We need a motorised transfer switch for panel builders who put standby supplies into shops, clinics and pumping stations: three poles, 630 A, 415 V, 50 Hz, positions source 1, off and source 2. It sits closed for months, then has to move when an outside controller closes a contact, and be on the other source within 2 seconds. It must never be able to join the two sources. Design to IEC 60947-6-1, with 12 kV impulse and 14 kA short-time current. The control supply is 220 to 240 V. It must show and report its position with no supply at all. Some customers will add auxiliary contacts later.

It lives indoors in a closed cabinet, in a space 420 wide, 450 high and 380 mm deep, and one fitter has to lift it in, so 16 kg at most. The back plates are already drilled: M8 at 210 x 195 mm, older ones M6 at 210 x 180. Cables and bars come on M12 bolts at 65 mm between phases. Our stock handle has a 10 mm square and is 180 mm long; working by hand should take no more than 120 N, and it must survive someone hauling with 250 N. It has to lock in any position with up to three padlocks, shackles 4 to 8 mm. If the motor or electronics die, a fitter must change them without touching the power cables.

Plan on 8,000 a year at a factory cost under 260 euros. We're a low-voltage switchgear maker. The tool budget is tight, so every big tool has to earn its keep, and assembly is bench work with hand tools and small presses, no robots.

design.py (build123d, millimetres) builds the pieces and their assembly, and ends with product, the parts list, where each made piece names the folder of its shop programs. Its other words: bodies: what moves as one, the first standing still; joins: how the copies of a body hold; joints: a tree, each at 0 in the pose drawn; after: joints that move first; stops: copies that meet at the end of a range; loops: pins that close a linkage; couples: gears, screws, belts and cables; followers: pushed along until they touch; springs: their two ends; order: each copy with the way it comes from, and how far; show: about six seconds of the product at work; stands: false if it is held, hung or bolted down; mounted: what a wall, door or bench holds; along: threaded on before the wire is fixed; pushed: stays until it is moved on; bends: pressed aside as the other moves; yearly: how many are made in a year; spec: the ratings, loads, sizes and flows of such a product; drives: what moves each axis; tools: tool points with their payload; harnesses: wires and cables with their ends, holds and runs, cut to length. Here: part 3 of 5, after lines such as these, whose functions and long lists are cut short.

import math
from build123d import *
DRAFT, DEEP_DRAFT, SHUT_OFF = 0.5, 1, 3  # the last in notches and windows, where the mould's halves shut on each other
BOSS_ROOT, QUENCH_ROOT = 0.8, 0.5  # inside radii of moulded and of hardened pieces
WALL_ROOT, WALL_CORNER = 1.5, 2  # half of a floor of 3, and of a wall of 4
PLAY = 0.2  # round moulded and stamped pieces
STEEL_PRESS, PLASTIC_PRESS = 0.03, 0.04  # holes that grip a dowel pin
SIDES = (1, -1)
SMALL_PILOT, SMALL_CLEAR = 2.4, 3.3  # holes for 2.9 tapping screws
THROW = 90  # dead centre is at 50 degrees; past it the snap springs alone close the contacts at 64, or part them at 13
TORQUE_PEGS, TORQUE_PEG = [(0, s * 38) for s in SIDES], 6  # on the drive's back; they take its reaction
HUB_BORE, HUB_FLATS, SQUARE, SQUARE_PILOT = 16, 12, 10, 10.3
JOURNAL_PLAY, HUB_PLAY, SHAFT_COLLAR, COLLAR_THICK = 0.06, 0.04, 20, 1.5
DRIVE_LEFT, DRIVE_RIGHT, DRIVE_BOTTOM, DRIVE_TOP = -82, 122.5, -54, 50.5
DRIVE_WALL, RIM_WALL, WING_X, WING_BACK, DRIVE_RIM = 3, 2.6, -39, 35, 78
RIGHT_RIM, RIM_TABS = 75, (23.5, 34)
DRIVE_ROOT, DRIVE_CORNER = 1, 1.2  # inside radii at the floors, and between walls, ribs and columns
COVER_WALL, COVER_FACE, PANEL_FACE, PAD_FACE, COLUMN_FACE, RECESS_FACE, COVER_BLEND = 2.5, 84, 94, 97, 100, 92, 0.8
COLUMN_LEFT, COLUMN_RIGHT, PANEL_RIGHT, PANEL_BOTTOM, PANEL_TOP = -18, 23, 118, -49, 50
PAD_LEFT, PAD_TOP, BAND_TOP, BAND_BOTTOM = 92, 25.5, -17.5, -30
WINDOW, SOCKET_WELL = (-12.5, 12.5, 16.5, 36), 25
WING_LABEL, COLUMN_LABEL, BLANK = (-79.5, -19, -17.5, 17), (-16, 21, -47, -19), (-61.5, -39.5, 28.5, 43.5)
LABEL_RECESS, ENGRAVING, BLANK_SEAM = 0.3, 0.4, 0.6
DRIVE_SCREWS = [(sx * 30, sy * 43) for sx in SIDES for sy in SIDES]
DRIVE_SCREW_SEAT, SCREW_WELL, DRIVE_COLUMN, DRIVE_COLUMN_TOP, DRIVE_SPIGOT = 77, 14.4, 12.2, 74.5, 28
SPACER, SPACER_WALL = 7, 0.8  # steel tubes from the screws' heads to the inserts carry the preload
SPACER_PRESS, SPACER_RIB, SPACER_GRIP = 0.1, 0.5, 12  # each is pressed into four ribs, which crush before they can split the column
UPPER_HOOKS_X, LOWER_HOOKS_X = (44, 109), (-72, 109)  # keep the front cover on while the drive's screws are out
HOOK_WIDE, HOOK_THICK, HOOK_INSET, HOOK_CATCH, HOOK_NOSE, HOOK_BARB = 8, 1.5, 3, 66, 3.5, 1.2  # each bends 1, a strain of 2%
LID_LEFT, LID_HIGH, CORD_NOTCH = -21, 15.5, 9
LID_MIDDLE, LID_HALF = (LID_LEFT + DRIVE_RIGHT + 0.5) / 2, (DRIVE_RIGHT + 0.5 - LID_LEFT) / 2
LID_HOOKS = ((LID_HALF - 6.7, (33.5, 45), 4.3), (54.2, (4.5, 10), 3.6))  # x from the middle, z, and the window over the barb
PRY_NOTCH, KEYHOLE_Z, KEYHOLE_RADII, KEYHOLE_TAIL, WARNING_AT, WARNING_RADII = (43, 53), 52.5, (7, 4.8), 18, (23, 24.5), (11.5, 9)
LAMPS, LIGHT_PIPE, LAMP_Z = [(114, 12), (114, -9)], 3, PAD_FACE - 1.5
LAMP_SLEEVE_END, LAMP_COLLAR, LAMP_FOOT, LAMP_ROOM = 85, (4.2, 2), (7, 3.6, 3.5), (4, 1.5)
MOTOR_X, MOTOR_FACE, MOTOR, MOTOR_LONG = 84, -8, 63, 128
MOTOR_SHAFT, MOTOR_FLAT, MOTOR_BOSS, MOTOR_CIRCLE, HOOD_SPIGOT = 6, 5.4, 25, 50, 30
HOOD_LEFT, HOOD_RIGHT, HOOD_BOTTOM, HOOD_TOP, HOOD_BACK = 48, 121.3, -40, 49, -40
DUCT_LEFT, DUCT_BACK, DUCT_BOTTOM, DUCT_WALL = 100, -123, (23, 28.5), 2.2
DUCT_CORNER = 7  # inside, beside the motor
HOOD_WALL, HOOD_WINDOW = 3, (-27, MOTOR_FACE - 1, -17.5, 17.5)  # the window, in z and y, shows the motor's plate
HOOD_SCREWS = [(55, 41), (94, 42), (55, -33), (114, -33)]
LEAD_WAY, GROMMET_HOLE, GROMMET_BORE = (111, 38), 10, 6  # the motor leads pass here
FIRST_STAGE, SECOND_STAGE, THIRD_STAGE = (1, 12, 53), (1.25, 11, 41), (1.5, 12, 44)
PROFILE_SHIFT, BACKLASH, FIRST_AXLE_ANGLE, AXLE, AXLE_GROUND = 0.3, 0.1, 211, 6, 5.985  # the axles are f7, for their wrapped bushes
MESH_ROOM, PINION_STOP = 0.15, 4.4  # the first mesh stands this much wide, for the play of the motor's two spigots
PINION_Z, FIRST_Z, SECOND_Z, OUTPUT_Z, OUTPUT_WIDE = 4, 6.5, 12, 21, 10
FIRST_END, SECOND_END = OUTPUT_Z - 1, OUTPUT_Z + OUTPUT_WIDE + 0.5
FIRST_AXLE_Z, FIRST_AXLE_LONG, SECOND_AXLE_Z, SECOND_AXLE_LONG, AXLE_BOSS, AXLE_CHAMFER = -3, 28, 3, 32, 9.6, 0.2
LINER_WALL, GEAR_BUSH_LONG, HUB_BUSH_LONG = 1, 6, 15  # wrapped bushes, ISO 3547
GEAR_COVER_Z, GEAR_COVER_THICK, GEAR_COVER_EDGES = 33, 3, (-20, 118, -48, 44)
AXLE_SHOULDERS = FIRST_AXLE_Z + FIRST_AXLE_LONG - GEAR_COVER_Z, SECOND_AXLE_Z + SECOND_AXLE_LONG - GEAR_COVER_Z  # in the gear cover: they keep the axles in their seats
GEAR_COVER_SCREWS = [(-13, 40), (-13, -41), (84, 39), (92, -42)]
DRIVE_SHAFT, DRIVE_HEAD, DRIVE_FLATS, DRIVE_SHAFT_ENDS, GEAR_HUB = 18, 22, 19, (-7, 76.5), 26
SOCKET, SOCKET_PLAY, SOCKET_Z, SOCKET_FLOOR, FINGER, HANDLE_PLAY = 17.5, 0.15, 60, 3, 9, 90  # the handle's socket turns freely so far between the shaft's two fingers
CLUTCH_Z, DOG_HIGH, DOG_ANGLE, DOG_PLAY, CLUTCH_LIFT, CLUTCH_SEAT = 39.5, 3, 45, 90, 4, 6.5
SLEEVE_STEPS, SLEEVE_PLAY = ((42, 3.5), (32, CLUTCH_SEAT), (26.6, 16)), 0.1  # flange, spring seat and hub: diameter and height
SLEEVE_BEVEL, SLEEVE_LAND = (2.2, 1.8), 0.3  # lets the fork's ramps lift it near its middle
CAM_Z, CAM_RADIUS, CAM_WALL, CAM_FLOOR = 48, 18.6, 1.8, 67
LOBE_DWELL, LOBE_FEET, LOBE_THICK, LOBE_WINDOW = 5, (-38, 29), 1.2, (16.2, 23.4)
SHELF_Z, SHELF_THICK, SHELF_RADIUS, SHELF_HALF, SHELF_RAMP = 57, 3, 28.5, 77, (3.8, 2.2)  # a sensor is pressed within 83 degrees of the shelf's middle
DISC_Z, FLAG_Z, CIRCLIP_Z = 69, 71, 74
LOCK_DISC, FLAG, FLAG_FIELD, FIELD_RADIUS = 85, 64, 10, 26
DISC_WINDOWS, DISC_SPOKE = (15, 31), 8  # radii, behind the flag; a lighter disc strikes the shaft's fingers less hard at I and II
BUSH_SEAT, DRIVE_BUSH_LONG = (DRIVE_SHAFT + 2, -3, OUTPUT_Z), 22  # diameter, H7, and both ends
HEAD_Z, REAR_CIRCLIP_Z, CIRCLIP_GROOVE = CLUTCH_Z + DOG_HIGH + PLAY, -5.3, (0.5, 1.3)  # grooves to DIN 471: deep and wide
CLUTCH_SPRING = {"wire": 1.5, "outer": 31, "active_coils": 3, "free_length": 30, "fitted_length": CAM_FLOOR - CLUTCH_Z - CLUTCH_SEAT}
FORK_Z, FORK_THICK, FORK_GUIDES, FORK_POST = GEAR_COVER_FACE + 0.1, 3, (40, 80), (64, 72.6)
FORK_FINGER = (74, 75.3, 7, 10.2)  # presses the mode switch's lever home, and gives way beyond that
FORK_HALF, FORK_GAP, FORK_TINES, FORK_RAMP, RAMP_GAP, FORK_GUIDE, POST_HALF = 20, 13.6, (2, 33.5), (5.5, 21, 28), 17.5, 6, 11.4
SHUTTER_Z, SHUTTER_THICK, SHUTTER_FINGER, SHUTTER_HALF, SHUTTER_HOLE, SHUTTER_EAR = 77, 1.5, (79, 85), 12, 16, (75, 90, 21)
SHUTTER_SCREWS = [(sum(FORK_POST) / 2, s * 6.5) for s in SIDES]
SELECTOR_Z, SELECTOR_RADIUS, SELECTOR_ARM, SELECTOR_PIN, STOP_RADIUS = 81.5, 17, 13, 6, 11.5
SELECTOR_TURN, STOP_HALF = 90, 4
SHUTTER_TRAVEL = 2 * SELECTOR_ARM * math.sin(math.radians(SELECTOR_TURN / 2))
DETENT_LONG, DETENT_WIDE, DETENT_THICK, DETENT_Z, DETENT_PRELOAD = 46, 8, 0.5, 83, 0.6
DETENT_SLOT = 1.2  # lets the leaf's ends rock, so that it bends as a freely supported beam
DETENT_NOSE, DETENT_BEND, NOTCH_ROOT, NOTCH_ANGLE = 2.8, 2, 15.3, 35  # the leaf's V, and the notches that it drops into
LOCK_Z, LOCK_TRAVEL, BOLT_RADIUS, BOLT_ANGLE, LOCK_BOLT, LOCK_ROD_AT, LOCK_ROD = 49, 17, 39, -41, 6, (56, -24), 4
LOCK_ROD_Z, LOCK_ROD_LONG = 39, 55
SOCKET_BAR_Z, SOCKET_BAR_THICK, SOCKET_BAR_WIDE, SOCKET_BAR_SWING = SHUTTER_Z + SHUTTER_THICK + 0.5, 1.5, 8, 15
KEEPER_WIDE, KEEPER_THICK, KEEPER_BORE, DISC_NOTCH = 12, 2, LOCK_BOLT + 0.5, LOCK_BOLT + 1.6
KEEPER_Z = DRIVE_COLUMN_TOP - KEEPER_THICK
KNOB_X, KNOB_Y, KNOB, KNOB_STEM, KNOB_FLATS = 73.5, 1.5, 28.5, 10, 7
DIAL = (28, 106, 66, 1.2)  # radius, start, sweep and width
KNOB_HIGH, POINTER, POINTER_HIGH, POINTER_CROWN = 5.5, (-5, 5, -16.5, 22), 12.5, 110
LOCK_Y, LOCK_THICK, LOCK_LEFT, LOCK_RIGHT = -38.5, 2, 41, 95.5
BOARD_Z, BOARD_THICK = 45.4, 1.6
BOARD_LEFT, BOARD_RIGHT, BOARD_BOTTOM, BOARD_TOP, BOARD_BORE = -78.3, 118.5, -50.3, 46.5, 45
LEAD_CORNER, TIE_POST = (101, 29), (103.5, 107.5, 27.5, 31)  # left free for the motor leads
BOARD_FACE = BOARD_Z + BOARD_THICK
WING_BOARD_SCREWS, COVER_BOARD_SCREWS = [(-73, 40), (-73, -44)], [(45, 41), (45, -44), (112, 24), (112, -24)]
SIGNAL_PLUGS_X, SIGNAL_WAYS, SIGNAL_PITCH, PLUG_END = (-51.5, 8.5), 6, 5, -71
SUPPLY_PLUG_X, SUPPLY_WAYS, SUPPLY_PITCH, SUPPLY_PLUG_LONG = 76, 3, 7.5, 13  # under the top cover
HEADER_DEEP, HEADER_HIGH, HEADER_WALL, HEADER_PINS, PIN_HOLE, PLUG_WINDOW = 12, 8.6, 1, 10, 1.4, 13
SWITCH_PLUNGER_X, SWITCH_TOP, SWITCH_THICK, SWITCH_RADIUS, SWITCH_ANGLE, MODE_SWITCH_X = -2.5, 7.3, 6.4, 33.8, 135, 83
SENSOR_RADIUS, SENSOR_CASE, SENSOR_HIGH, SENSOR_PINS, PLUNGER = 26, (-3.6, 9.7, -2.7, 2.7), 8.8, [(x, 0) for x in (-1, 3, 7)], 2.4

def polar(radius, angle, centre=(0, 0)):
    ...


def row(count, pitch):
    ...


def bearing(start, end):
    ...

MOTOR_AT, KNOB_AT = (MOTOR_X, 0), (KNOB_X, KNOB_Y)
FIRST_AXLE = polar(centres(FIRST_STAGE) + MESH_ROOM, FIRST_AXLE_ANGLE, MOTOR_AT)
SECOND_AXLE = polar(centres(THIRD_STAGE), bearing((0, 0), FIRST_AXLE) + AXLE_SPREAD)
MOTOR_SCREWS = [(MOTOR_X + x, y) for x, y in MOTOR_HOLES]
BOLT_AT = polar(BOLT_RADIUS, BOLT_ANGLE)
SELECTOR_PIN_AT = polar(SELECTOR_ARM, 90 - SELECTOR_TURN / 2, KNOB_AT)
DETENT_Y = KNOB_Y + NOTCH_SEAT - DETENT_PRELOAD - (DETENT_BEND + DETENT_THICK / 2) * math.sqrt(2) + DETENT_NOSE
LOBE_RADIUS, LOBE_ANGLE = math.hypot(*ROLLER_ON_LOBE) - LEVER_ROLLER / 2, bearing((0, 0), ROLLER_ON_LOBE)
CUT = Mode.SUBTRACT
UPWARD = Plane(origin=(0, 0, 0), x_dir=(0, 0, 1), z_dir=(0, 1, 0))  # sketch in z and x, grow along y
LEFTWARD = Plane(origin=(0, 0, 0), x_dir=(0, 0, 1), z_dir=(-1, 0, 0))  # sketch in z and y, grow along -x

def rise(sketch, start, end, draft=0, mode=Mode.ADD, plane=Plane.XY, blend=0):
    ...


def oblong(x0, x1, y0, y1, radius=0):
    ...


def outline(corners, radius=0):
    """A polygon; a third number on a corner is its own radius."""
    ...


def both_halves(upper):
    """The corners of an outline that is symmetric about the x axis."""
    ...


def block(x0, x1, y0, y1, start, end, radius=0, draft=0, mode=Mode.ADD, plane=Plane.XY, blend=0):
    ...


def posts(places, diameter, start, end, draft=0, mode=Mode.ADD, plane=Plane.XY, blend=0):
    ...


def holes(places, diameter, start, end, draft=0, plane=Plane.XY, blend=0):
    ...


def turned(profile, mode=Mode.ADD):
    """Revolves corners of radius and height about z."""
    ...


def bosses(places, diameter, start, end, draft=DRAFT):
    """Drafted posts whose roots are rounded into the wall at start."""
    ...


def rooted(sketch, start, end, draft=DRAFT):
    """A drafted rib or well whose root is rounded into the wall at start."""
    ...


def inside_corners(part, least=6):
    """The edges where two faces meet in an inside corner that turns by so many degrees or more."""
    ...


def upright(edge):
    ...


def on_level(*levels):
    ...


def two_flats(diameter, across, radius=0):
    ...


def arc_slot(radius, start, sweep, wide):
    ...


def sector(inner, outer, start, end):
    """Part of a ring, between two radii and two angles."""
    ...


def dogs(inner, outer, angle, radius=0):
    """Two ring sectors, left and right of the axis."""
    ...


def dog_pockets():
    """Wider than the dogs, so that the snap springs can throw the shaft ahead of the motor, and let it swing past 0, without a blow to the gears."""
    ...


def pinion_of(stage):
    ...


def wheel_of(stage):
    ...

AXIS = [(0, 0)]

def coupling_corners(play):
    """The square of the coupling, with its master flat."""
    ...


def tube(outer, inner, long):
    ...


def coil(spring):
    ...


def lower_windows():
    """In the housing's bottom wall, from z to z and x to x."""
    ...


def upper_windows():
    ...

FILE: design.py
def housing_envelope():
    x, y = DRIVE_SCREWS[2]
    coring = [(x - 2.5, y + 15), (x - 2.5, y + 6.3), (x - 6.4, y + 6.3, 0.5), (x - 6.4, y - 2.5), (WING_X, y - 2.5, 0.5)]  # behind two columns
    with BuildPart() as envelope:
        block(DRIVE_LEFT, DRIVE_RIGHT, DRIVE_BOTTOM, DRIVE_TOP, DRIVE_RIM, 0, 1.2, DRAFT)
        rise(outline(both_halves([(DRIVE_LEFT - 4, y + 15), *coring]), WALL_ROOT), 0, WING_BACK, DRAFT, CUT, blend=DRIVE_ROOT)
    return envelope.part


def tied_post(diameter, web, reach):
    """A round post with a web toward +x."""
    with BuildSketch() as plan:
        Circle(diameter / 2)
        add(oblong(0, reach, -web / 2, web / 2))
    return plan.sketch


def rim_notches():
    """Where the front cover keys into the housing's rim: along its right side, and over the two upper columns."""
    with BuildPart() as notches:
        block(DRIVE_RIGHT - RIM_WALL - 1, DRIVE_RIGHT + 1, DRIVE_BOTTOM - 1, DRIVE_TOP + 1, DRIVE_RIM, RIGHT_RIM, draft=SHUT_OFF)
        for x, y in DRIVE_SCREWS[::2]:
            block(x - 5.8, x + 5.8, y, DRIVE_TOP + 1, DRIVE_RIM, DRIVE_COLUMN_TOP, draft=SHUT_OFF)
    return notches.part


def spacer_ribs():
    """They start at the waist of a column's bore, and are ramped toward its front."""
    crest, root = (SPACER - SPACER_PRESS) / 2, SPACER / 2 + 0.5
    with BuildPart() as ribs:
        turned([(crest, 0), (root, 0), (root, SPACER_GRIP + 2), (crest, SPACER_GRIP)])
        with BuildSketch():
            with PolarLocations(0, 2, 45, 180):
                Rectangle(2 * SPACER, SPACER_RIB)
        extrude(amount=SPACER_GRIP + 2, mode=Mode.INTERSECT)
    return ribs.part

def make_drive_housing():
    left, right, bottom, top = DRIVE_LEFT + RIM_WALL, DRIVE_RIGHT - RIM_WALL, DRIVE_BOTTOM + RIM_WALL, DRIVE_TOP - RIM_WALL
    wing_floor = WING_BACK + DRIVE_WALL
    with BuildPart() as room:
        block(left, right, bottom, top, DRIVE_RIM, DRIVE_WALL, 2.6, DEEP_DRAFT)
        block(left - 5, WING_X + DRIVE_WALL, bottom - 5, top + 5, 0, wing_floor, draft=DRAFT, mode=CUT)
        for x, y in DRIVE_SCREWS[2:]:
            block(left - 5, x, y - math.copysign(5, y), 2 * y, 0, wing_floor, draft=DRAFT, mode=CUT)
    with BuildPart() as housing:
        add(housing_envelope())
        add(room.part, mode=CUT)
        # Columns and posts, tied to the walls and rounded into them
        for places, diameter, web, end in ((DRIVE_SCREWS[::2], DRIVE_COLUMN, DRIVE_COLUMN, DRIVE_COLUMN_TOP), (GEAR_COVER_SCREWS, 7, 2.2, GEAR_COVER_Z)):
            for x, y in places:
                reach = abs((top if y > 0 else bottom) - y) + 0.8
                rise(Pos(x, y) * Rot(0, 0, math.copysign(90, y)) * tied_post(diameter, web, reach), DRIVE_WALL, end, DRAFT)
        fillet(inside_corners(housing.part, 45).filter_by(upright), DRIVE_CORNER)
        fillet(inside_corners(housing.part).filter_by(on_level(DRIVE_WALL, wing_floor)), DRIVE_ROOT)
        for x, y in DRIVE_SCREWS[1::2]:  # the lower columns leave room for half the radius
            rise(Pos(x, y) * Rot(0, 0, -90) * tied_post(DRIVE_COLUMN, 4.4, y - bottom + 0.8), DRIVE_WALL, DRIVE_COLUMN_TOP, DRAFT)
        fillet(inside_corners(housing.part, 45).filter_by(on_level(GEAR_COVER_Z, DRIVE_COLUMN_TOP), reverse=True), DRIVE_CORNER / 2)
        # The rim keys into the front cover
        add(rim_notches(), mode=CUT)
        for s in SIDES:
            block(right, DRIVE_RIGHT - 0.1, s * RIM_TABS[0], s * RIM_TABS[1], RIGHT_RIM, DRIVE_RIM + 1.5, draft=DRAFT)
        # The columns' bores, bearing bosses and screw bosses
        holes(DRIVE_SCREWS, 15.2, DRIVE_RIM, DRIVE_COLUMN_TOP, DRAFT)
        holes(DRIVE_SCREWS[1::2], KEEPER_WIDE + 2, DRIVE_COLUMN_TOP, KEEPER_Z, DRAFT)
        for end in (0, DRIVE_COLUMN_TOP):
            holes(DRIVE_SCREWS, SPACER + 0.8, end, DRIVE_COLUMN_TOP / 2, DRAFT)
        ribs = spacer_ribs()
        add([Pos(x, y, DRIVE_COLUMN_TOP / 2) * ribs for x, y in DRIVE_SCREWS])
        bosses(AXIS, DRIVE_SHAFT + 9, DRIVE_WALL, BUSH_SEAT[2])
        posts(AXIS, DRIVE_SPIGOT, 0, BUSH_SEAT[1], DRAFT)
        posts(TORQUE_PEGS, TORQUE_PEG, 0, BUSH_SEAT[1], DRAFT, blend=0.5)
        holes(TORQUE_PEGS, 2, DRIVE_WALL, -1, DRAFT)
        holes(AXIS, *BUSH_SEAT)
        bosses([FIRST_AXLE], 11, DRIVE_WALL, FIRST_Z - PLAY)
        posts([FIRST_AXLE], AXLE_BOSS, 0, FIRST_AXLE_Z - 1.5, DRAFT)
        bosses([SECOND_AXLE], AXLE_BOSS, DRIVE_WALL, SECOND_Z - PLAY)
        for axle, floor in ((FIRST_AXLE, FIRST_AXLE_Z), (SECOND_AXLE, SECOND_AXLE_Z)):
            holes([axle], AXLE_GROUND - PLASTIC_PRESS, SECOND_Z, floor)
        holes(GEAR_COVER_SCREWS, SMALL_PILOT, GEAR_COVER_Z, GEAR_COVER_Z - 10, DRAFT)
        holes(GEAR_COVER_SCREWS, 3.5, 0, GEAR_COVER_Z - 12, DRAFT)
        bosses(WING_BOARD_SCREWS, 6.5, wing_floor, BOARD_Z)
        holes(WING_BOARD_SCREWS, SMALL_PILOT, BOARD_Z, WING_BACK + 1.5, DRAFT)
        holes(HOOD_SCREWS, SMALL_CLEAR, 0, DRIVE_WALL)
        holes([MOTOR_AT], HOOD_SPIGOT + 0.1, 0, DRIVE_WALL)
        holes([LEAD_WAY], GROMMET_HOLE, 0, DRIVE_WALL)
        # Room for the signal headers, and openings for the plugs and both covers' hooks
        for x in SIGNAL_PLUGS_X:
            half = SIGNAL_WAYS * SIGNAL_PITCH / 2 + HEADER_WALL + 0.6
            block(x - half, x + half, BOARD_BOTTOM - 0.3, BOARD_BOTTOM + HEADER_DEEP + 2, DRIVE_RIM, BOARD_Z, draft=DRAFT, mode=CUT)
        for window in lower_windows():
            block(*window, DRIVE_BOTTOM - 1, BOARD_BOTTOM, mode=CUT, plane=UPWARD)
        for window in upper_windows():
            block(*window, top - 2, DRIVE_TOP + 1, mode=CUT, plane=UPWARD)
    return housing.part


def pad_plan(inset):
    """The raised band under the knob, which sweeps up into the lamp pad."""
    return outline([(COLUMN_RIGHT - 4, BAND_BOTTOM + inset, 0), (PAD_LEFT + inset, BAND_BOTTOM + inset, 0.6 + inset), (PAD_LEFT + inset, PANEL_BOTTOM + 0.3 + inset),
                    (PANEL_RIGHT - inset, PANEL_BOTTOM + 0.3 + inset), (PANEL_RIGHT - inset, PAD_TOP - inset), (PAD_LEFT + inset, PAD_TOP - inset, 3.5 - inset),
                    (PAD_LEFT + inset, BAND_TOP - inset, 18 + inset), (COLUMN_RIGHT - 4, BAND_TOP - inset, 0)], 1)


def cover_hook(ceiling):
    """Snaps into a window of the housing; its catch is square, so only a screwdriver frees it. Origin on the wall's outside, which faces +y."""
    face, tip = -HOOK_INSET, HOOK_CATCH - HOOK_NOSE
    back, crest = face - HOOK_THICK, face + HOOK_BARB
    root = [(ceiling + 0.5, back - 0.3), (ceiling + 0.5, -1.5), (DRIVE_RIM, -1.5), (DRIVE_RIM, face + PLAY)]
    barb = [(HOOK_CATCH, face), (HOOK_CATCH, crest), (HOOK_CATCH - 0.6, crest - 0.05), (tip, face - PLAY), (tip, back)]
    with BuildPart() as hook:
        rise(outline(root + barb), -HOOK_WIDE, HOOK_WIDE, plane=LEFTWARD)
        block(-HOOK_WIDE / 2, HOOK_WIDE / 2, back - 2, 0, ceiling + 0.5, tip, draft=DRAFT, mode=Mode.INTERSECT)
    return hook.part


def make_front_cover():
    wall, rib, inside, under_pad = COVER_WALL, 0.6 * COVER_WALL, COLUMN_FACE - COVER_WALL, PAD_FACE - COVER_WALL
    well_end, window_end = SOCKET_BAR_Z + SOCKET_BAR_THICK + 0.5, CIRCLIP_Z + 1.5
    with BuildPart() as cover:
        block(DRIVE_LEFT, DRIVE_RIGHT, DRIVE_BOTTOM, DRIVE_TOP, DRIVE_RIM, COVER_FACE, 1.2, DRAFT)
        fillet(cover.edges().group_by(Axis.Z)[-1], 0.6)
        block(COLUMN_RIGHT - 4, PANEL_RIGHT + 0.3, PANEL_BOTTOM + 0.1, PANEL_TOP - 0.2, COVER_FACE, PANEL_FACE, 1.2, DRAFT, blend=COVER_BLEND)
        block(COLUMN_LEFT, COLUMN_RIGHT, PANEL_BOTTOM, PANEL_TOP - 0.2, COVER_FACE, COLUMN_FACE, 1.5, DRAFT, blend=COVER_BLEND)
        for left, right, bottom, radius in ((COLUMN_RIGHT - 4, PANEL_RIGHT + 0.3, PANEL_BOTTOM + 0.1, 1.2), (COLUMN_LEFT, COLUMN_RIGHT, PANEL_BOTTOM, 1.5)):
            rooted(oblong(left, right, bottom, PANEL_TOP - 1.2, radius), COVER_FACE, COVER_FACE + 1)
        rise(pad_plan(0), COVER_FACE, PAD_FACE, DRAFT, blend=COVER_BLEND)
        block(COLUMN_RIGHT, PAD_LEFT, PANEL_BOTTOM - 1, BAND_BOTTOM, RECESS_FACE, PANEL_FACE, mode=CUT)
        # Hollow behind each level
        block(DRIVE_LEFT + wall, DRIVE_RIGHT - wall, DRIVE_BOTTOM + wall, DRIVE_TOP - wall, DRIVE_RIM, COVER_FACE - wall, 1, DRAFT, CUT, blend=0.7)
        for left, right, bottom, face in ((COLUMN_LEFT, PANEL_RIGHT, PANEL_BOTTOM, RECESS_FACE), (COLUMN_LEFT, PANEL_RIGHT, BAND_BOTTOM, PANEL_FACE), (COLUMN_LEFT, COLUMN_RIGHT, PANEL_BOTTOM, COLUMN_FACE)):
            block(left + wall, right - wall, bottom + wall, PANEL_TOP - wall, DRIVE_RIM, face - wall, 1, DRAFT, CUT, blend=0.7)
        rise(pad_plan(wall + 0.1), DRIVE_RIM, under_pad, DRAFT, CUT, blend=0.7)
        for low, high in ((DRIVE_BOTTOM, -RIM_TABS[1] - PLAY), (PLAY - RIM_TABS[0], RIM_TABS[0] - PLAY), (RIM_TABS[1] + PLAY, DRIVE_TOP)):
            block(DRIVE_RIGHT - wall, DRIVE_RIGHT, low, high, DRIVE_RIM, RIGHT_RIM, 1.2)
        for s in SIDES:
            block(DRIVE_RIGHT - 4, DRIVE_RIGHT + 1, s * (RIM_TABS[0] - PLAY), s * (RIM_TABS[1] + PLAY), DRIVE_RIM, DRIVE_RIM + 1.7, draft=SHUT_OFF, mode=CUT)
        # Handle well and position window
        bosses(AXIS, SOCKET_WELL + 2 * rib, inside, well_end, 2)
        block(COLUMN_LEFT + rib, 0, -rib / 2, rib / 2, inside, COVER_FACE - wall, draft=DRAFT)  # ties the well to the wall
        rooted(oblong(WINDOW[0] - rib, WINDOW[1] + rib, WINDOW[2] - rib, WINDOW[3] + rib, 2 + rib), inside, window_end, 4)
        for s in SIDES:  # ribs guide the shutter's far end when the knob is forced against the padlock
            block(s * 9, s * 11, SHUTTER_HALF + PLAY, WINDOW[2] + rib, inside, SHUTTER_Z - PLAY, draft=DRAFT)
        holes(AXIS, SOCKET_WELL, COLUMN_FACE, well_end, 2)
        holes(AXIS, SOCKET_WELL + 2, COLUMN_FACE, COLUMN_FACE - 2, 40)
        block(*WINDOW, COLUMN_FACE, window_end, 2, 4, CUT)
        block(WINDOW[0] - 0.6, WINDOW[1] + 0.6, WINDOW[2] - 0.6, WINDOW[3] + 0.6, COLUMN_FACE, COLUMN_FACE - 1, 2.6, 45, CUT)
        # Screw wells
        for x, y in DRIVE_SCREWS:
            face = COVER_FACE if x < 0 else PANEL_FACE if y > 0 else RECESS_FACE
            if x > 0:
                posts([(x, y)], SCREW_WELL, COVER_FACE - 1, DRIVE_COLUMN_TOP, DRAFT)
                block(x - 8, x + 7.2, y - math.copysign(7.2, y), y + math.copysign(5.6, y), face - 1, COVER_FACE - wall, draft=DRAFT)
            else:
                bosses([(x, y)], SCREW_WELL, COVER_FACE - wall, DRIVE_COLUMN_TOP)
            if y > 0:
                block(x - 5.5, x + 5.5, y, DRIVE_TOP, DRIVE_RIM, DRIVE_COLUMN_TOP, draft=DRAFT)
            holes([(x, y)], 9.6, face, DRIVE_SCREW_SEAT, DRAFT)
        holes(DRIVE_SCREWS, SPACER + 0.1, DRIVE_SCREW_SEAT, DRIVE_COLUMN_TOP)
        block(DRIVE_LEFT, COLUMN_LEFT, DRIVE_TOP, DRIVE_TOP + wall, DRIVE_RIM, COVER_FACE, draft=-DRAFT, mode=CUT)  # the upper well's root ends in the wall
        fillet(inside_corners(cover.part, 45).filter_by(on_level(RECESS_FACE - wall, PANEL_FACE - wall)), DRIVE_CORNER / 2)
        # Label recesses and the blanked opening with its gate mark
        for recess, face in ((WING_LABEL, COVER_FACE), (COLUMN_LABEL, COLUMN_FACE)):
            block(*recess, face, face - LABEL_RECESS, 1.5, mode=CUT, blend=PLAY)
        with BuildSketch(Plane.XY.offset(COVER_FACE)):
            add(oblong(*BLANK))
            offset(amount=-BLANK_SEAM, mode=CUT)
        extrude(amount=-ENGRAVING, mode=CUT)
        holes([(BLANK[1] - 8, (BLANK[2] + BLANK[3]) / 2)], 4.5, COVER_FACE, COVER_FACE - 0.5, 70)
        # The arc that the knob is read by
        rise(Pos(*KNOB_AT) * arc_slot(*DIAL), PANEL_FACE, PANEL_FACE - ENGRAVING, mode=CUT)
        holes([KNOB_AT], KNOB_STEM + PLAY, PANEL_FACE, PANEL_FACE - wall)
        # A rib backs the shutter's finger against a pull on the padlock slide
        finger = LOCK_Y + LOCK_THICK + 1
        rooted(oblong(SHUTTER_FINGER[0] - SHUTTER_TRAVEL - 1, SHUTTER_FINGER[1] + 1, finger, finger + rib + PLAY, 0.6), RECESS_FACE - wall, SHUTTER_Z + SHUTTER_THICK + 0.35)
        block(LOCK_LEFT - PLAY, LOCK_RIGHT + PLAY, LOCK_Y - PLAY, LOCK_Y + LOCK_THICK + PLAY, PAD_FACE, RECESS_FACE - wall - 1, draft=DRAFT, mode=CUT)
        # Stop lug, detent posts, the lock rod's boss and lamp sleeves
        block(KNOB_X - STOP_HALF, KNOB_X + STOP_HALF, KNOB_Y - STOP_RADIUS - 2, KNOB_Y - STOP_RADIUS + 2, PANEL_FACE - wall, SELECTOR_Z + 5, 0.6, DRAFT)
        for s in SIDES:
            end = KNOB_X + s * DETENT_LONG / 2
            block(end - s * 3, end + s * 2, DETENT_Y - 2.3, DETENT_Y + 2.3, under_pad if s > 0 else PANEL_FACE - wall, DETENT_Z, draft=DRAFT)
            block(end - s * 4, end + s * 0.2, DETENT_Y + DETENT_THICK / 2 - DETENT_SLOT, DETENT_Y + DETENT_THICK / 2, DETENT_Z, DETENT_Z + DETENT_WIDE, mode=CUT)
        posts([LOCK_ROD_AT], 9.5, under_pad, SOCKET_BAR_Z + SOCKET_BAR_THICK, DRAFT)
        holes([LOCK_ROD_AT], LOCK_ROD + 0.4, SOCKET_BAR_Z + SOCKET_BAR_THICK, under_pad, DRAFT)
        posts(LAMPS, LIGHT_PIPE + 3, under_pad, LAMP_SLEEVE_END, DRAFT)
        holes(LAMPS, LIGHT_PIPE, PAD_FACE, DRIVE_RIM)
        holes(LAMPS, LIGHT_PIPE + 0.4, LAMP_SLEEVE_END, LAMP_Z - 4.5, DRAFT)
        holes(LAMPS, LAMP_COLLAR[0] + 0.6, DRIVE_RIM, LAMP_SLEEVE_END, DRAFT)
        holes(LAMPS, LIGHT_PIPE + 1, PAD_FACE, PAD_FACE - 1, 40)
        add([Pos(x, DRIVE_TOP) * cover_hook(PANEL_FACE - wall) for x in UPPER_HOOKS_X])
        add([Pos(x, DRIVE_BOTTOM) * Rot(0, 0, 180) * cover_hook(COVER_FACE - wall) for x in LOWER_HOOKS_X])
    return cover.part


def hook_catch(span):
    """Just under the housing's top wall, which thickens toward the back."""
    return -RIM_WALL - (DRIVE_RIM - span[0]) * math.tan(math.radians(DEEP_DRAFT - DRAFT)) - PLAY


def cord_notch():  # for the supply cable
    cord = SUPPLY_PLUG_X - LID_MIDDLE
    return outline([(cord - 6, -1, 0), (cord - 5, CORD_NOTCH), (cord + 5, CORD_NOTCH), (cord + 6, -1, 0)], 4)


def make_top_cover():
    """Origin on its rim, in the middle of the rear edge; y is up."""
    wall, roof = COVER_WALL, LID_HIGH - COVER_WALL
    with BuildPart() as lid:
        block(0, COVER_FACE - 0.3, -LID_HALF, LID_HALF, 0, LID_HIGH, 1.2, 1.5, plane=UPWARD)
        fillet(lid.edges().group_by(Axis.Y)[-1], 0.5)
        block(2, COVER_FACE - 2.3, 2 - LID_HALF, LID_HALF - 2, 0, roof, 1.2, 1.5, CUT, UPWARD, 0.7)
        for s in SIDES:
            for x, span, window in LID_HOOKS:
                catch = hook_catch(span)
                barb = [(x - 0.3, catch - 2.7), (x + 0.7, catch - 1), (x + 0.7, catch - 0.6), (x, catch + 0.1)]  # ramped both ways, so a screwdriver prises it off
                hook = [(x - 1.9, roof), (x - 1.5, catch - 2.7), *barb, (x - 0.15, roof)]
                with BuildPart(mode=Mode.PRIVATE) as leg:
                    rise(outline([(s * u, y) for u, y in hook]), span[0] - 1, span[1] + 1)
                    block(span[0] - 0.1, span[1] + 0.1, s * (x - 5), s * (x + 5), roof, catch - 3, draft=SHUT_OFF, mode=Mode.INTERSECT, plane=UPWARD)
                add(leg.part)
                block(span[0] - 0.2, span[1] + 0.2, s * (x - 0.2), s * (x + window), LID_HIGH, roof, draft=1, mode=CUT, plane=UPWARD)
            block(*PRY_NOTCH, s * (LID_HALF - 3), s * (LID_HALF + 1), 0, 1.5, mode=CUT, plane=UPWARD)  # for a screwdriver
        rise(cord_notch(), -1, 4, mode=CUT)
        # Keyhole recess and warning triangle
        with BuildSketch(UPWARD.offset(LID_HIGH)):
            outer, inner = KEYHOLE_RADII
            with Locations((KEYHOLE_Z, 0)):
                Circle(outer)
                Circle(inner, mode=CUT)
                add(oblong(3, outer + 1, -outer, outer), mode=CUT)
            add(oblong(KEYHOLE_TAIL, KEYHOLE_Z - 4, -2.5, 2.5))
        extrude(amount=1.1 - wall, mode=CUT)
        with BuildSketch(UPWARD.offset(LID_HIGH)):
            with Locations(WARNING_AT):
                RegularPolygon(WARNING_RADII[0], 3, rotation=180)
                RegularPolygon(WARNING_RADII[1], 3, rotation=180, mode=CUT)
                add(oblong(-4.5, 3, -0.6, 0.6))
        extrude(amount=-0.5, mode=CUT)
    return lid.part


def duct_underside():
    rise(outline([(HOOD_BACK, 0), (HOOD_BACK, DUCT_BOTTOM[0]), (DUCT_BACK, DUCT_BOTTOM[1]), (DUCT_BACK, 0)]), -DUCT_LEFT, -HOOD_RIGHT, mode=CUT, plane=LEFTWARD)


def duct_room():
    """The way of the motor leads. One corner keeps a wall's width from the motor, so that it opens only on the duct's sloping underside."""
    left, right, bottom, top = DUCT_LEFT + DUCT_WALL, HOOD_RIGHT - DUCT_WALL, DUCT_BOTTOM[0] - 1, HOOD_TOP - DUCT_WALL
    corners = [(left, top), (left, bottom + DUCT_CORNER), (left + DUCT_CORNER, bottom), (right, bottom), (right, top)]
    with BuildPart() as room:
        rise(outline(corners, 3.5), 0, DUCT_BACK + HOOD_WALL, DEEP_DRAFT, blend=1)
        duct_underside()
    return room.part


def make_motor_hood():
    """Carries the motor; the long arm is the duct for its leads."""
    wall, flange = HOOD_WALL, MOTOR_FACE + HOOD_WALL
    with BuildPart() as hood:
        block(HOOD_LEFT, HOOD_RIGHT, HOOD_BOTTOM, HOOD_TOP, 0, HOOD_BACK, 2.5, DRAFT)
        for start, end in ((0, flange), (HOOD_BACK, MOTOR_FACE)):
            block(HOOD_LEFT + wall, HOOD_RIGHT - wall, HOOD_BOTTOM + wall, HOOD_TOP - wall, start, end, 1.5, DRAFT, CUT)
        block(DUCT_LEFT, HOOD_RIGHT, DUCT_BOTTOM[0] - 3, HOOD_TOP, 0, DUCT_BACK, 2.5, DRAFT)
        fillet(inside_corners(hood.part).filter_by(upright), DRIVE_CORNER)
        fillet(inside_corners(hood.part).filter_by(on_level(flange, MOTOR_FACE)), BOSS_ROOT)
        duct_underside()
        add(duct_room(), mode=CUT)
        holes([MOTOR_AT], MOTOR + 2.6, DUCT_BACK, MOTOR_FACE, DRAFT)
        block(*HOOD_WINDOW, -HOOD_RIGHT - 1, wall + 0.5 - HOOD_RIGHT, 3, mode=CUT, plane=LEFTWARD)
        # Motor seat and screw bosses
        posts([MOTOR_AT], MOTOR - 2, MOTOR_FACE, flange)
        holes(MOTOR_SCREWS, 11, 0, flange, DRAFT)
        bosses([MOTOR_AT], HOOD_SPIGOT, flange, 2.5)
        holes([MOTOR_AT], MOTOR_BOSS + 0.3, 2.5, MOTOR_FACE, DRAFT)
        holes(MOTOR_SCREWS, 5.5, MOTOR_FACE, flange)
        bosses(HOOD_SCREWS, 6.5, flange, 0)
        holes(HOOD_SCREWS, SMALL_PILOT, 0, MOTOR_FACE)
    return hood.part


# ---- Drive: gears and clutch
def motor_shaft_plan(play):
    with BuildSketch() as sketch:
        Circle((MOTOR_SHAFT + play) / 2)
        add(oblong(MOTOR_FLAT - (MOTOR_SHAFT - play) / 2, MOTOR_SHAFT, -MOTOR_SHAFT, MOTOR_SHAFT), mode=CUT)
    return sketch.sketch


def make_motor_pinion():
    with BuildPart() as pinion:
        rise(pinion_of(FIRST_STAGE), 0, SECOND_Z - PINION_Z)
        rise(motor_shaft_plan(HUB_PLAY), 0, SECOND_Z - PINION_Z, mode=CUT)
    return pinion.part


def cluster(wheel_stage, wide, pinion_stage, long):
    with BuildPart() as gear:
        rise(wheel_of(wheel_stage), 0, wide)
        rise(pinion_of(pinion_stage), wide, long)
        holes(AXIS, AXLE + 2 * LINER_WALL, 0, long)
    return gear.part


def make_first_gear():
    return cluster(FIRST_STAGE, SECOND_Z - FIRST_Z - 0.5, SECOND_STAGE, FIRST_END - FIRST_Z)


def make_second_gear():
    return cluster(SECOND_STAGE, FIRST_END - SECOND_Z, THIRD_STAGE, SECOND_END - SECOND_Z)


def make_short_axle():
    return ground_pin(AXLE_GROUND, FIRST_AXLE_LONG)


def make_axle():
    return ground_pin(AXLE_GROUND, SECOND_AXLE_LONG)


def make_output_gear():
    """Runs free on the drive shaft; two dogs on its hub drive the clutch sleeve."""
    hub = CLUTCH_Z - OUTPUT_Z
    with BuildPart() as gear:
        rise(wheel_of(THIRD_STAGE), 0, OUTPUT_WIDE)
        posts(AXIS, GEAR_HUB, OUTPUT_WIDE, hub)
        fillet(gear.edges().filter_by(lambda edge: edge.is_closed).sort_by(Axis.Z)[0], QUENCH_ROOT)
        rise(dogs(DRIVE_SHAFT, GEAR_HUB, DOG_ANGLE), hub, hub + DOG_HIGH)
        holes(AXIS, DRIVE_SHAFT + 2 * LINER_WALL, 0, hub + DOG_HIGH)
    return gear.part


def sleeve_bore():
    return two_flats(DRIVE_HEAD + SLEEVE_PLAY, DRIVE_FLATS + SLEEVE_PLAY, 0.5)


def make_clutch_sleeve():
    (flange, low), (seat, middle), (hub, top) = ((diameter / 2, z) for diameter, z in SLEEVE_STEPS)
    rim, (wide, high) = flange - SLEEVE_LAND, SLEEVE_BEVEL
    with BuildPart() as sleeve:
        turned([(0, 0), (rim - wide, 0), (rim, high), (flange, high), (flange, low), (seat, low, QUENCH_ROOT), (seat, middle), (hub, middle, QUENCH_ROOT), (hub, top), (0, top)])
        rise(sleeve_bore(), 0, top, mode=CUT)
        for pocket in dog_pockets().faces():
            rise(pocket, 0, DOG_HIGH + QUENCH_ROOT, mode=CUT, blend=QUENCH_ROOT)
    return sleeve.part


def circlip_groove(shaft, start):
    outer, floor, end = (shaft - JOURNAL_PLAY) / 2, shaft / 2 - CIRCLIP_GROOVE[0], start + CIRCLIP_GROOVE[1]
    return [(outer, start), (floor, start), (floor, end), (outer, end)]


def make_drive_shaft():
    """The main shaft enters its square bore from behind. Its head has flats for the clutch sleeve, and ends in two fingers round the handle's socket."""
    (start, end), journal, head = DRIVE_SHAFT_ENDS, (DRIVE_SHAFT - JOURNAL_PLAY) / 2, (DRIVE_HEAD - JOURNAL_PLAY) / 2
    with BuildPart() as shaft:
        turned([(0, start), (journal - 0.3, start), (journal, start + 0.3), *circlip_groove(DRIVE_SHAFT, REAR_CIRCLIP_Z), (journal, HEAD_Z), (head, HEAD_Z),
                *circlip_groove(DRIVE_HEAD, CIRCLIP_Z), (head, end - 0.3), (head - 0.3, end), (SOCKET / 2, end), (SOCKET / 2, SOCKET_Z), (0, SOCKET_Z)])
        for s in SIDES:
            for across, shoulder in ((DRIVE_FLATS, HEAD_Z), (FINGER, SOCKET_Z)):
                block(-head, head, s * (across - JOURNAL_PLAY) / 2, s * DRIVE_HEAD, shoulder, end, mode=CUT)
        holes(AXIS, SQUARE_PILOT, start, SOCKET_Z)
        rise(outline(coupling_corners(0)), start, SOCKET_Z, mode=CUT)
    return shaft.part


def make_handle_socket():
    """Takes the handle's 10 mm square. Its lugs push the shaft's fingers up to dead centre; from there the snap springs throw the shaft ahead of the hand."""
    high, apex, reach = DRIVE_SHAFT_ENDS[1] - SOCKET_Z, FINGER / 2 / math.cos(math.radians(HANDLE_PLAY / 2)), DRIVE_HEAD / 2
    with BuildPart() as socket:
        with BuildSketch():
            for s in SIDES:
                Polygon((0, s * apex), *(polar(reach, s * 90 + a, (0, s * apex)) for a in row(2, 180 - HANDLE_PLAY)), align=None)
            Circle(reach, mode=Mode.INTERSECT)
        extrude(amount=CAM_FLOOR - PLAY - SOCKET_Z)
        posts(AXIS, SOCKET - SOCKET_PLAY, 0, high)
        half = SQUARE / 2 + 0.05
        block(-half, half, -half, half, high, SOCKET_FLOOR, 0.5, mode=CUT, blend=0.3)
    return socket.part


def finger_bore(play):
    """Keyed on the shaft's fingers, clear of the handle's socket."""
    with BuildSketch() as sketch:
        add(two_flats(DRIVE_HEAD + play, FINGER + play))
        Circle(SOCKET / 2 + 0.1)
    return sketch.sketch


def make_gear_cover():
    """Holds the axles and the output gear's hub, guides the fork and carries the board."""
    face, board, thrust = GEAR_COVER_THICK, BOARD_Z - GEAR_COVER_Z, OUTPUT_Z + OUTPUT_WIDE + PLAY - GEAR_COVER_Z
    guides, (left, right, bottom, top) = [(x, 0) for x in FORK_GUIDES], GEAR_COVER_EDGES
    with BuildPart() as cover:
        rise(outline([(left, bottom), (right, bottom), (right, LEAD_CORNER[1]), LEAD_CORNER, (LEAD_CORNER[0], top), (left, top)], 2), 0, face, 1)
        block(*TIE_POST, 0, board - 1, 1, DRAFT)  # the motor leads are tied to it
        for x, y in DRIVE_SCREWS[:2]:
            block(x - 6.2, x + 6.2, y - 6.2, y + 6.2, 0, face, 1, mode=CUT)
        posts(AXIS, GEAR_HUB + 6, 0, thrust)
        holes(AXIS, GEAR_HUB + PLAY, face, -face)
        holes(AXIS, GEAR_HUB + 1.4, thrust, 0, 45)
        bosses([FIRST_AXLE], 11, 0, FIRST_END + PLAY - GEAR_COVER_Z)
        posts([SECOND_AXLE], 11, 0, SECOND_END + PLAY - GEAR_COVER_Z)
        for axle, shoulder in zip((FIRST_AXLE, SECOND_AXLE), AXLE_SHOULDERS):
            holes([axle], AXLE + 0.05, FIRST_END - GEAR_COVER_Z, shoulder)
            holes([axle], AXLE - 2, face, shoulder, DRAFT)
        bosses([(MOTOR_X + 5.5, 0)], PINION_STOP, 0, SECOND_Z + 0.8 - GEAR_COVER_Z)  # keeps the pinion on its shaft
        posts(guides, FORK_GUIDE, face, face + FORK_THICK + 0.3)
        holes(guides, SMALL_PILOT, face + FORK_THICK + 0.3, 0)
        posts(COVER_BOARD_SCREWS[:2], 6.5, face, board, DRAFT)
        bosses(COVER_BOARD_SCREWS[2:], 6.5, face, board)
        holes(COVER_BOARD_SCREWS, SMALL_PILOT, board, face - 1, DRAFT)
        posts([LOCK_ROD_AT], 7, face, board, DRAFT)
        holes([LOCK_ROD_AT], LOCK_ROD - PLASTIC_PRESS, board, LOCK_ROD_Z - GEAR_COVER_Z)
        holes(GEAR_COVER_SCREWS, SMALL_CLEAR, face, 0)
    return cover.part


def make_clutch_spring():
    return coil(CLUTCH_SPRING)


def lobe_window():
    return sector(*LOBE_WINDOW, LOBE_ANGLE + LOBE_FEET[0] + 3, LOBE_ANGLE + LOBE_FEET[1] + 6)


def shelf_ramps():
    """What is cut from behind the shelf's two ends."""
    (long, high), shelf = SHELF_RAMP, SHELF_Z - CAM_Z
    with BuildPart() as ramps:
        for s in SIDES:
            across = Plane(origin=(0, 0, shelf), x_dir=(0, 0, 1), z_dir=polar(1, 180 - s * SHELF_HALF))
            rise(outline([(0, 0), (high, s * long), (high, 2 * s * long), (0, 2 * s * long)]), LOBE_WINDOW[1] - 2, SHELF_RADIUS + 2, plane=across)
    return ramps.part

def make_sensor_cam():
    """A cup round the clutch spring. Its sprung lobe presses the three report switches home and gives way beyond that; its shelf presses the three sensors."""
    high, shelf, floor = DISC_Z - CAM_Z, SHELF_Z - CAM_Z, CAM_FLOOR - CAM_Z
    (root, tip), ends = (LOBE_ANGLE + a for a in LOBE_FEET), SHELF_HALF + math.degrees(SHELF_RAMP[0] / SENSOR_RADIUS)
    with BuildPart() as cam:
        for end in (0, high):
            posts(AXIS, 2 * CAM_RADIUS, shelf, end, DEEP_DRAFT)
        with BuildSketch(mode=Mode.PRIVATE) as plan:
            add(sector(LOBE_WINDOW[1], SHELF_RADIUS, 180 - ends, 180 + ends))
            add(sector(CAM_RADIUS - 1, SENSOR_RADIUS, 183 - SHELF_HALF, 177 + SHELF_HALF))
        rise(plan.sketch, shelf, shelf + SHELF_THICK, DEEP_DRAFT)
        add(shelf_ramps(), mode=CUT)
        holes(AXIS, 2 * (CAM_RADIUS - CAM_WALL), 0, floor, DRAFT, blend=BOSS_ROOT)
        rise(lobe_window(), 0, shelf, DRAFT, CUT)
        rise(lobe_window(), shelf, high, -SHUT_OFF, CUT)
        with BuildSketch(mode=Mode.PRIVATE) as lobe:
            with BuildLine():
                for inset in (0, LOBE_THICK):
                    crest = [polar(LOBE_RADIUS - inset, LOBE_ANGLE + a) for a in row(3, LOBE_DWELL)]
                    ThreePointArc(*crest)
                    Line(polar(CAM_RADIUS - PLAY - inset, root), crest[0])
                    Line(polar(CAM_RADIUS - PLAY - inset, tip), crest[2])
                for foot in (root, tip):
                    Line(polar(CAM_RADIUS - PLAY, foot), polar(CAM_RADIUS - PLAY - LOBE_THICK, foot))
            make_face()
        rise(lobe.sketch, shelf, 0, DRAFT)
        rise(finger_bore(0.1), high, floor, mode=CUT)
    return cam.part


def make_lock_disc():
    thick = FLAG_Z - DISC_Z
    with BuildPart() as disc:
        posts(AXIS, LOCK_DISC, 0, thick)
        with BuildSketch():
            with PolarLocations(BOLT_RADIUS + DISC_NOTCH / 2, 3, BOLT_ANGLE - THROW, 3 * THROW):
                SlotCenterToCenter(DISC_NOTCH, DISC_NOTCH)
        extrude(amount=thick, mode=CUT)
        fillet(disc.edges().filter_by(Axis.Z).filter_by(lambda edge: math.hypot(edge.center().X, edge.center().Y) > BOLT_RADIUS + 1 and abs(edge.center().Y) > 1), 1)
        with BuildSketch() as windows:
            Circle(DISC_WINDOWS[1])
            Circle(DISC_WINDOWS[0], mode=CUT)
            for turn in (0, 90):
                Rectangle(LOCK_DISC, DISC_SPOKE, rotation=turn, mode=CUT)
            fillet(windows.vertices(), 3)
        extrude(amount=thick, mode=CUT)
        rise(finger_bore(HUB_PLAY), 0, thick, mode=CUT)
    return disc.part


def make_bolt_keeper():
    """Holds the bolt's tip just in front of the lock disc, and leads a forced shaft's torque into the two lower spacers."""
    right, left = DRIVE_SCREWS[1::2]
    with BuildPart() as keeper:
        with BuildSketch() as plan:
            for end in (left, BOLT_AT):
                with Locations((Vector(right) + Vector(end)) / 2):
                    SlotCenterToCenter(math.dist(right, end), KEEPER_WIDE, rotation=bearing(right, end))
            fillet(plan.vertices().sort_by_distance((right[0] - KEEPER_WIDE / 2, right[1] + KEEPER_WIDE / 2, 0))[0], 4)
        extrude(amount=KEEPER_THICK)
        holes([right, left], SPACER + 0.1, 0, KEEPER_THICK)
        holes([BOLT_AT], KEEPER_BORE, 0, KEEPER_THICK)
    return keeper.part


def make_spacer():
    return tube(SPACER, SPACER - 2 * SPACER_WALL, DRIVE_SCREW_SEAT)


def make_position_flag():
    """One of its three raised fields stands behind the window: a ring when both decks are open, one tick or two for the deck that is closed."""
    thick = CIRCLIP_Z - FLAG_Z
    with BuildPart() as flag:
        posts(AXIS, FLAG, 0, thick)
        posts([polar(FIELD_RADIUS, 90 + turn) for turn in (-THROW, 0, THROW)], FLAG_FIELD, thick, thick + 0.5)
        with BuildSketch(Plane.XY.offset(thick + 0.5)):
            with Locations((0, FIELD_RADIUS)):
                Circle(3.5)
                Circle(2.3, mode=CUT)
            with Locations((FIELD_RADIUS, 0), *((-FIELD_RADIUS, y) for y in row(2, 3))):
                Rectangle(6, 1.2)
        extrude(amount=-0.4, mode=CUT)
        rise(finger_bore(HUB_PLAY), 0, thick, mode=CUT)
    return flag.part


# ---- Drive: selector and padlock slide
def make_knob():
    """Origin on the panel's face."""
    with BuildPart() as bar:
        block(*POINTER, 0.1, POINTER_HIGH + 0.5, 1.5, 2)
        with BuildSketch(Plane.YZ):
            with Locations((2, POINTER_HIGH - POINTER_CROWN)):
                Circle(POINTER_CROWN)
        extrude(amount=6, both=True, mode=Mode.INTERSECT)
    with BuildPart() as knob:
        posts(AXIS, KNOB + 0.4, 0.1, KNOB_HIGH, 2, blend=1)
        add(bar.part)
        # Cored from behind, with a keyed stem
        holes(AXIS, KNOB - 4, 0.1, KNOB_HIGH - COVER_WALL, 2, blend=0.7)
        shoulder, end = -COVER_WALL - 0.2, SELECTOR_Z + 5 - PANEL_FACE
        posts(AXIS, KNOB_STEM, KNOB_HIGH - COVER_WALL, shoulder, DRAFT)
        for low, high in ((POINTER[2] + COVER_WALL, -KNOB_FLATS / 2 - 0.1), (KNOB_FLATS / 2 + 0.1, POINTER[3] - COVER_WALL)):
            block(-2.7, 2.7, low, high, shoulder, 9.2, draft=1, mode=CUT)
        rise(two_flats(KNOB_STEM - 1, KNOB_FLATS), shoulder, end, DRAFT)
        holes(AXIS, SMALL_PILOT + 0.1, end, 9.5, DRAFT)
    return knob.part


def make_selector_cam():
    """Two notches for the detent spring, two ribs for the stop lug, and the pin that moves the shutter."""
    high = PANEL_FACE - COVER_WALL - 0.2 - SELECTOR_Z
    pin, rib = [polar(SELECTOR_ARM, 90 - SELECTOR_TURN / 2)], (STOP_HALF + 0.05, STOP_HALF + 2)
    with BuildPart() as cam:
        posts(AXIS, 2 * SELECTOR_RADIUS + 2, 0, DETENT_Z - SELECTOR_Z - PLAY, 2)  # keeps the detent spring in its slots
        with BuildSketch(mode=Mode.PRIVATE) as plan:
            Circle(SELECTOR_RADIUS)
            with PolarLocations(NOTCH_ROOT, 2, 90 - SELECTOR_TURN, 2 * SELECTOR_TURN):
                Polygon((0, 0), polar(5, NOTCH_ANGLE - 90), polar(5, 90 - NOTCH_ANGLE), align=None, mode=CUT)
        rise(plan.sketch, 0, high, DRAFT)
        with BuildSketch(mode=Mode.PRIVATE) as hollow:
            Circle(SELECTOR_RADIUS - 2)
            add(oblong(-20, NOTCH_ROOT - 1.5, -20, NOTCH_ROOT - 1.5), mode=Mode.INTERSECT)
            Circle((KNOB_STEM + 3.4) / 2, mode=CUT)
            add([oblong(*rib, -SELECTOR_RADIUS, 0), oblong(-SELECTOR_RADIUS, 0, *rib)], mode=CUT)
            fillet(hollow.vertices(), DRIVE_CORNER)
        for pocket in hollow.faces():
            rise(pocket, high, 2.5, DRAFT, CUT, blend=DRIVE_ROOT)
        rise(two_flats(KNOB_STEM - 0.95, KNOB_FLATS + 0.05), high, 5, DRAFT, CUT)
        holes(AXIS, SMALL_CLEAR, 5, 0)
        holes(AXIS, KNOB_STEM - 1.5, 0, 3, 2)
        bosses(pin, SELECTOR_PIN, 0, SHUTTER_Z - 1 - SELECTOR_Z)
        holes(pin, 2, SHUTTER_Z - 1 - SELECTOR_Z, 0, DRAFT)
    return cam.part


def make_detent_spring():
    """Its ends lie in two posts of the front cover, its V in a notch of the selector cam."""
    with BuildPart() as leaf:
        with BuildSketch():
            with BuildLine():
                FilletPolyline((-DETENT_LONG / 2, 0), (-DETENT_NOSE, 0), (0, -DETENT_NOSE), (DETENT_NOSE, 0), (DETENT_LONG / 2, 0), radius=DETENT_BEND + DETENT_THICK / 2)
            trace(line_width=DETENT_THICK)
        extrude(amount=DETENT_WIDE, dir=(0, 0, 1))
    return leaf.part


def make_clutch_fork():
    """Its ramps lift the clutch sleeve; its post carries the shutter, and its finger works the mode switch."""
    lift, top = CLUTCH_Z + CLUTCH_LIFT - FORK_Z, SHUTTER_Z - FORK_Z
    (tip, root), (foot, crest, heel) = FORK_TINES, FORK_RAMP
    with BuildPart() as fork:
        rise(outline(both_halves([(root, FORK_GAP), (tip, FORK_GAP), (tip, FORK_HALF), (FORK_GUIDES[1] + SHUTTER_TRAVEL + 7, FORK_HALF)]), 1.5), 0, FORK_THICK)
        for s in SIDES:
            rise(outline([(FORK_THICK, foot), (lift, crest), (lift, heel), (FORK_THICK, heel + 1)]), s * RAMP_GAP, s * FORK_HALF, plane=UPWARD)
        with BuildSketch():
            with Locations([(x + SHUTTER_TRAVEL / 2, 0) for x in FORK_GUIDES]):
                SlotCenterToCenter(SHUTTER_TRAVEL, FORK_GUIDE + PLAY)
        extrude(amount=FORK_THICK, mode=CUT)
        block(*FORK_POST, -POST_HALF, POST_HALF, FORK_THICK, top, 1, DRAFT)
        block(*FORK_FINGER, FORK_THICK, BOARD_FACE + SWITCH_THICK - FORK_Z, 0.4, DRAFT)
        block(FORK_POST[0] + 2, FORK_POST[1] - 2, 2 - POST_HALF, POST_HALF - 2, 0, top - 2.5, 1, DRAFT, CUT)
        posts(SHUTTER_SCREWS, 7, top - 1, top - 9, DRAFT)
        holes(SHUTTER_SCREWS, SMALL_PILOT, top, top - 9, DRAFT)
    return fork.part


def make_shutter():
    """Covers the handle socket in automatic mode; its finger and the lock slide bar each other."""
    (low, high), (ear, end, top), half, tip = SHUTTER_FINGER, SHUTTER_EAR, SHUTTER_HALF, LOCK_Y - 0.5
    finger = [(low, -half, 3), (low, tip), (high, tip), (high, tip + 5, 3), (end, -half, 3)]
    with BuildPart() as shutter:
        rise(outline([(-half, -half), *finger, (end, top), (ear, top), (ear, half), (-half, half)], 1), 0, SHUTTER_THICK)
        holes([(SHUTTER_TRAVEL, 0)], SHUTTER_HOLE, 0, SHUTTER_THICK)
        holes(SHUTTER_SCREWS, SMALL_CLEAR, 0, SHUTTER_THICK)
        with BuildSketch():
            with Locations((SELECTOR_PIN_AT[0], SELECTOR_PIN_AT[1] + 2)):
                SlotCenterToCenter(5, SELECTOR_PIN + PLAY, rotation=90)
        extrude(amount=SHUTTER_THICK, mode=CUT)
    return shutter.part
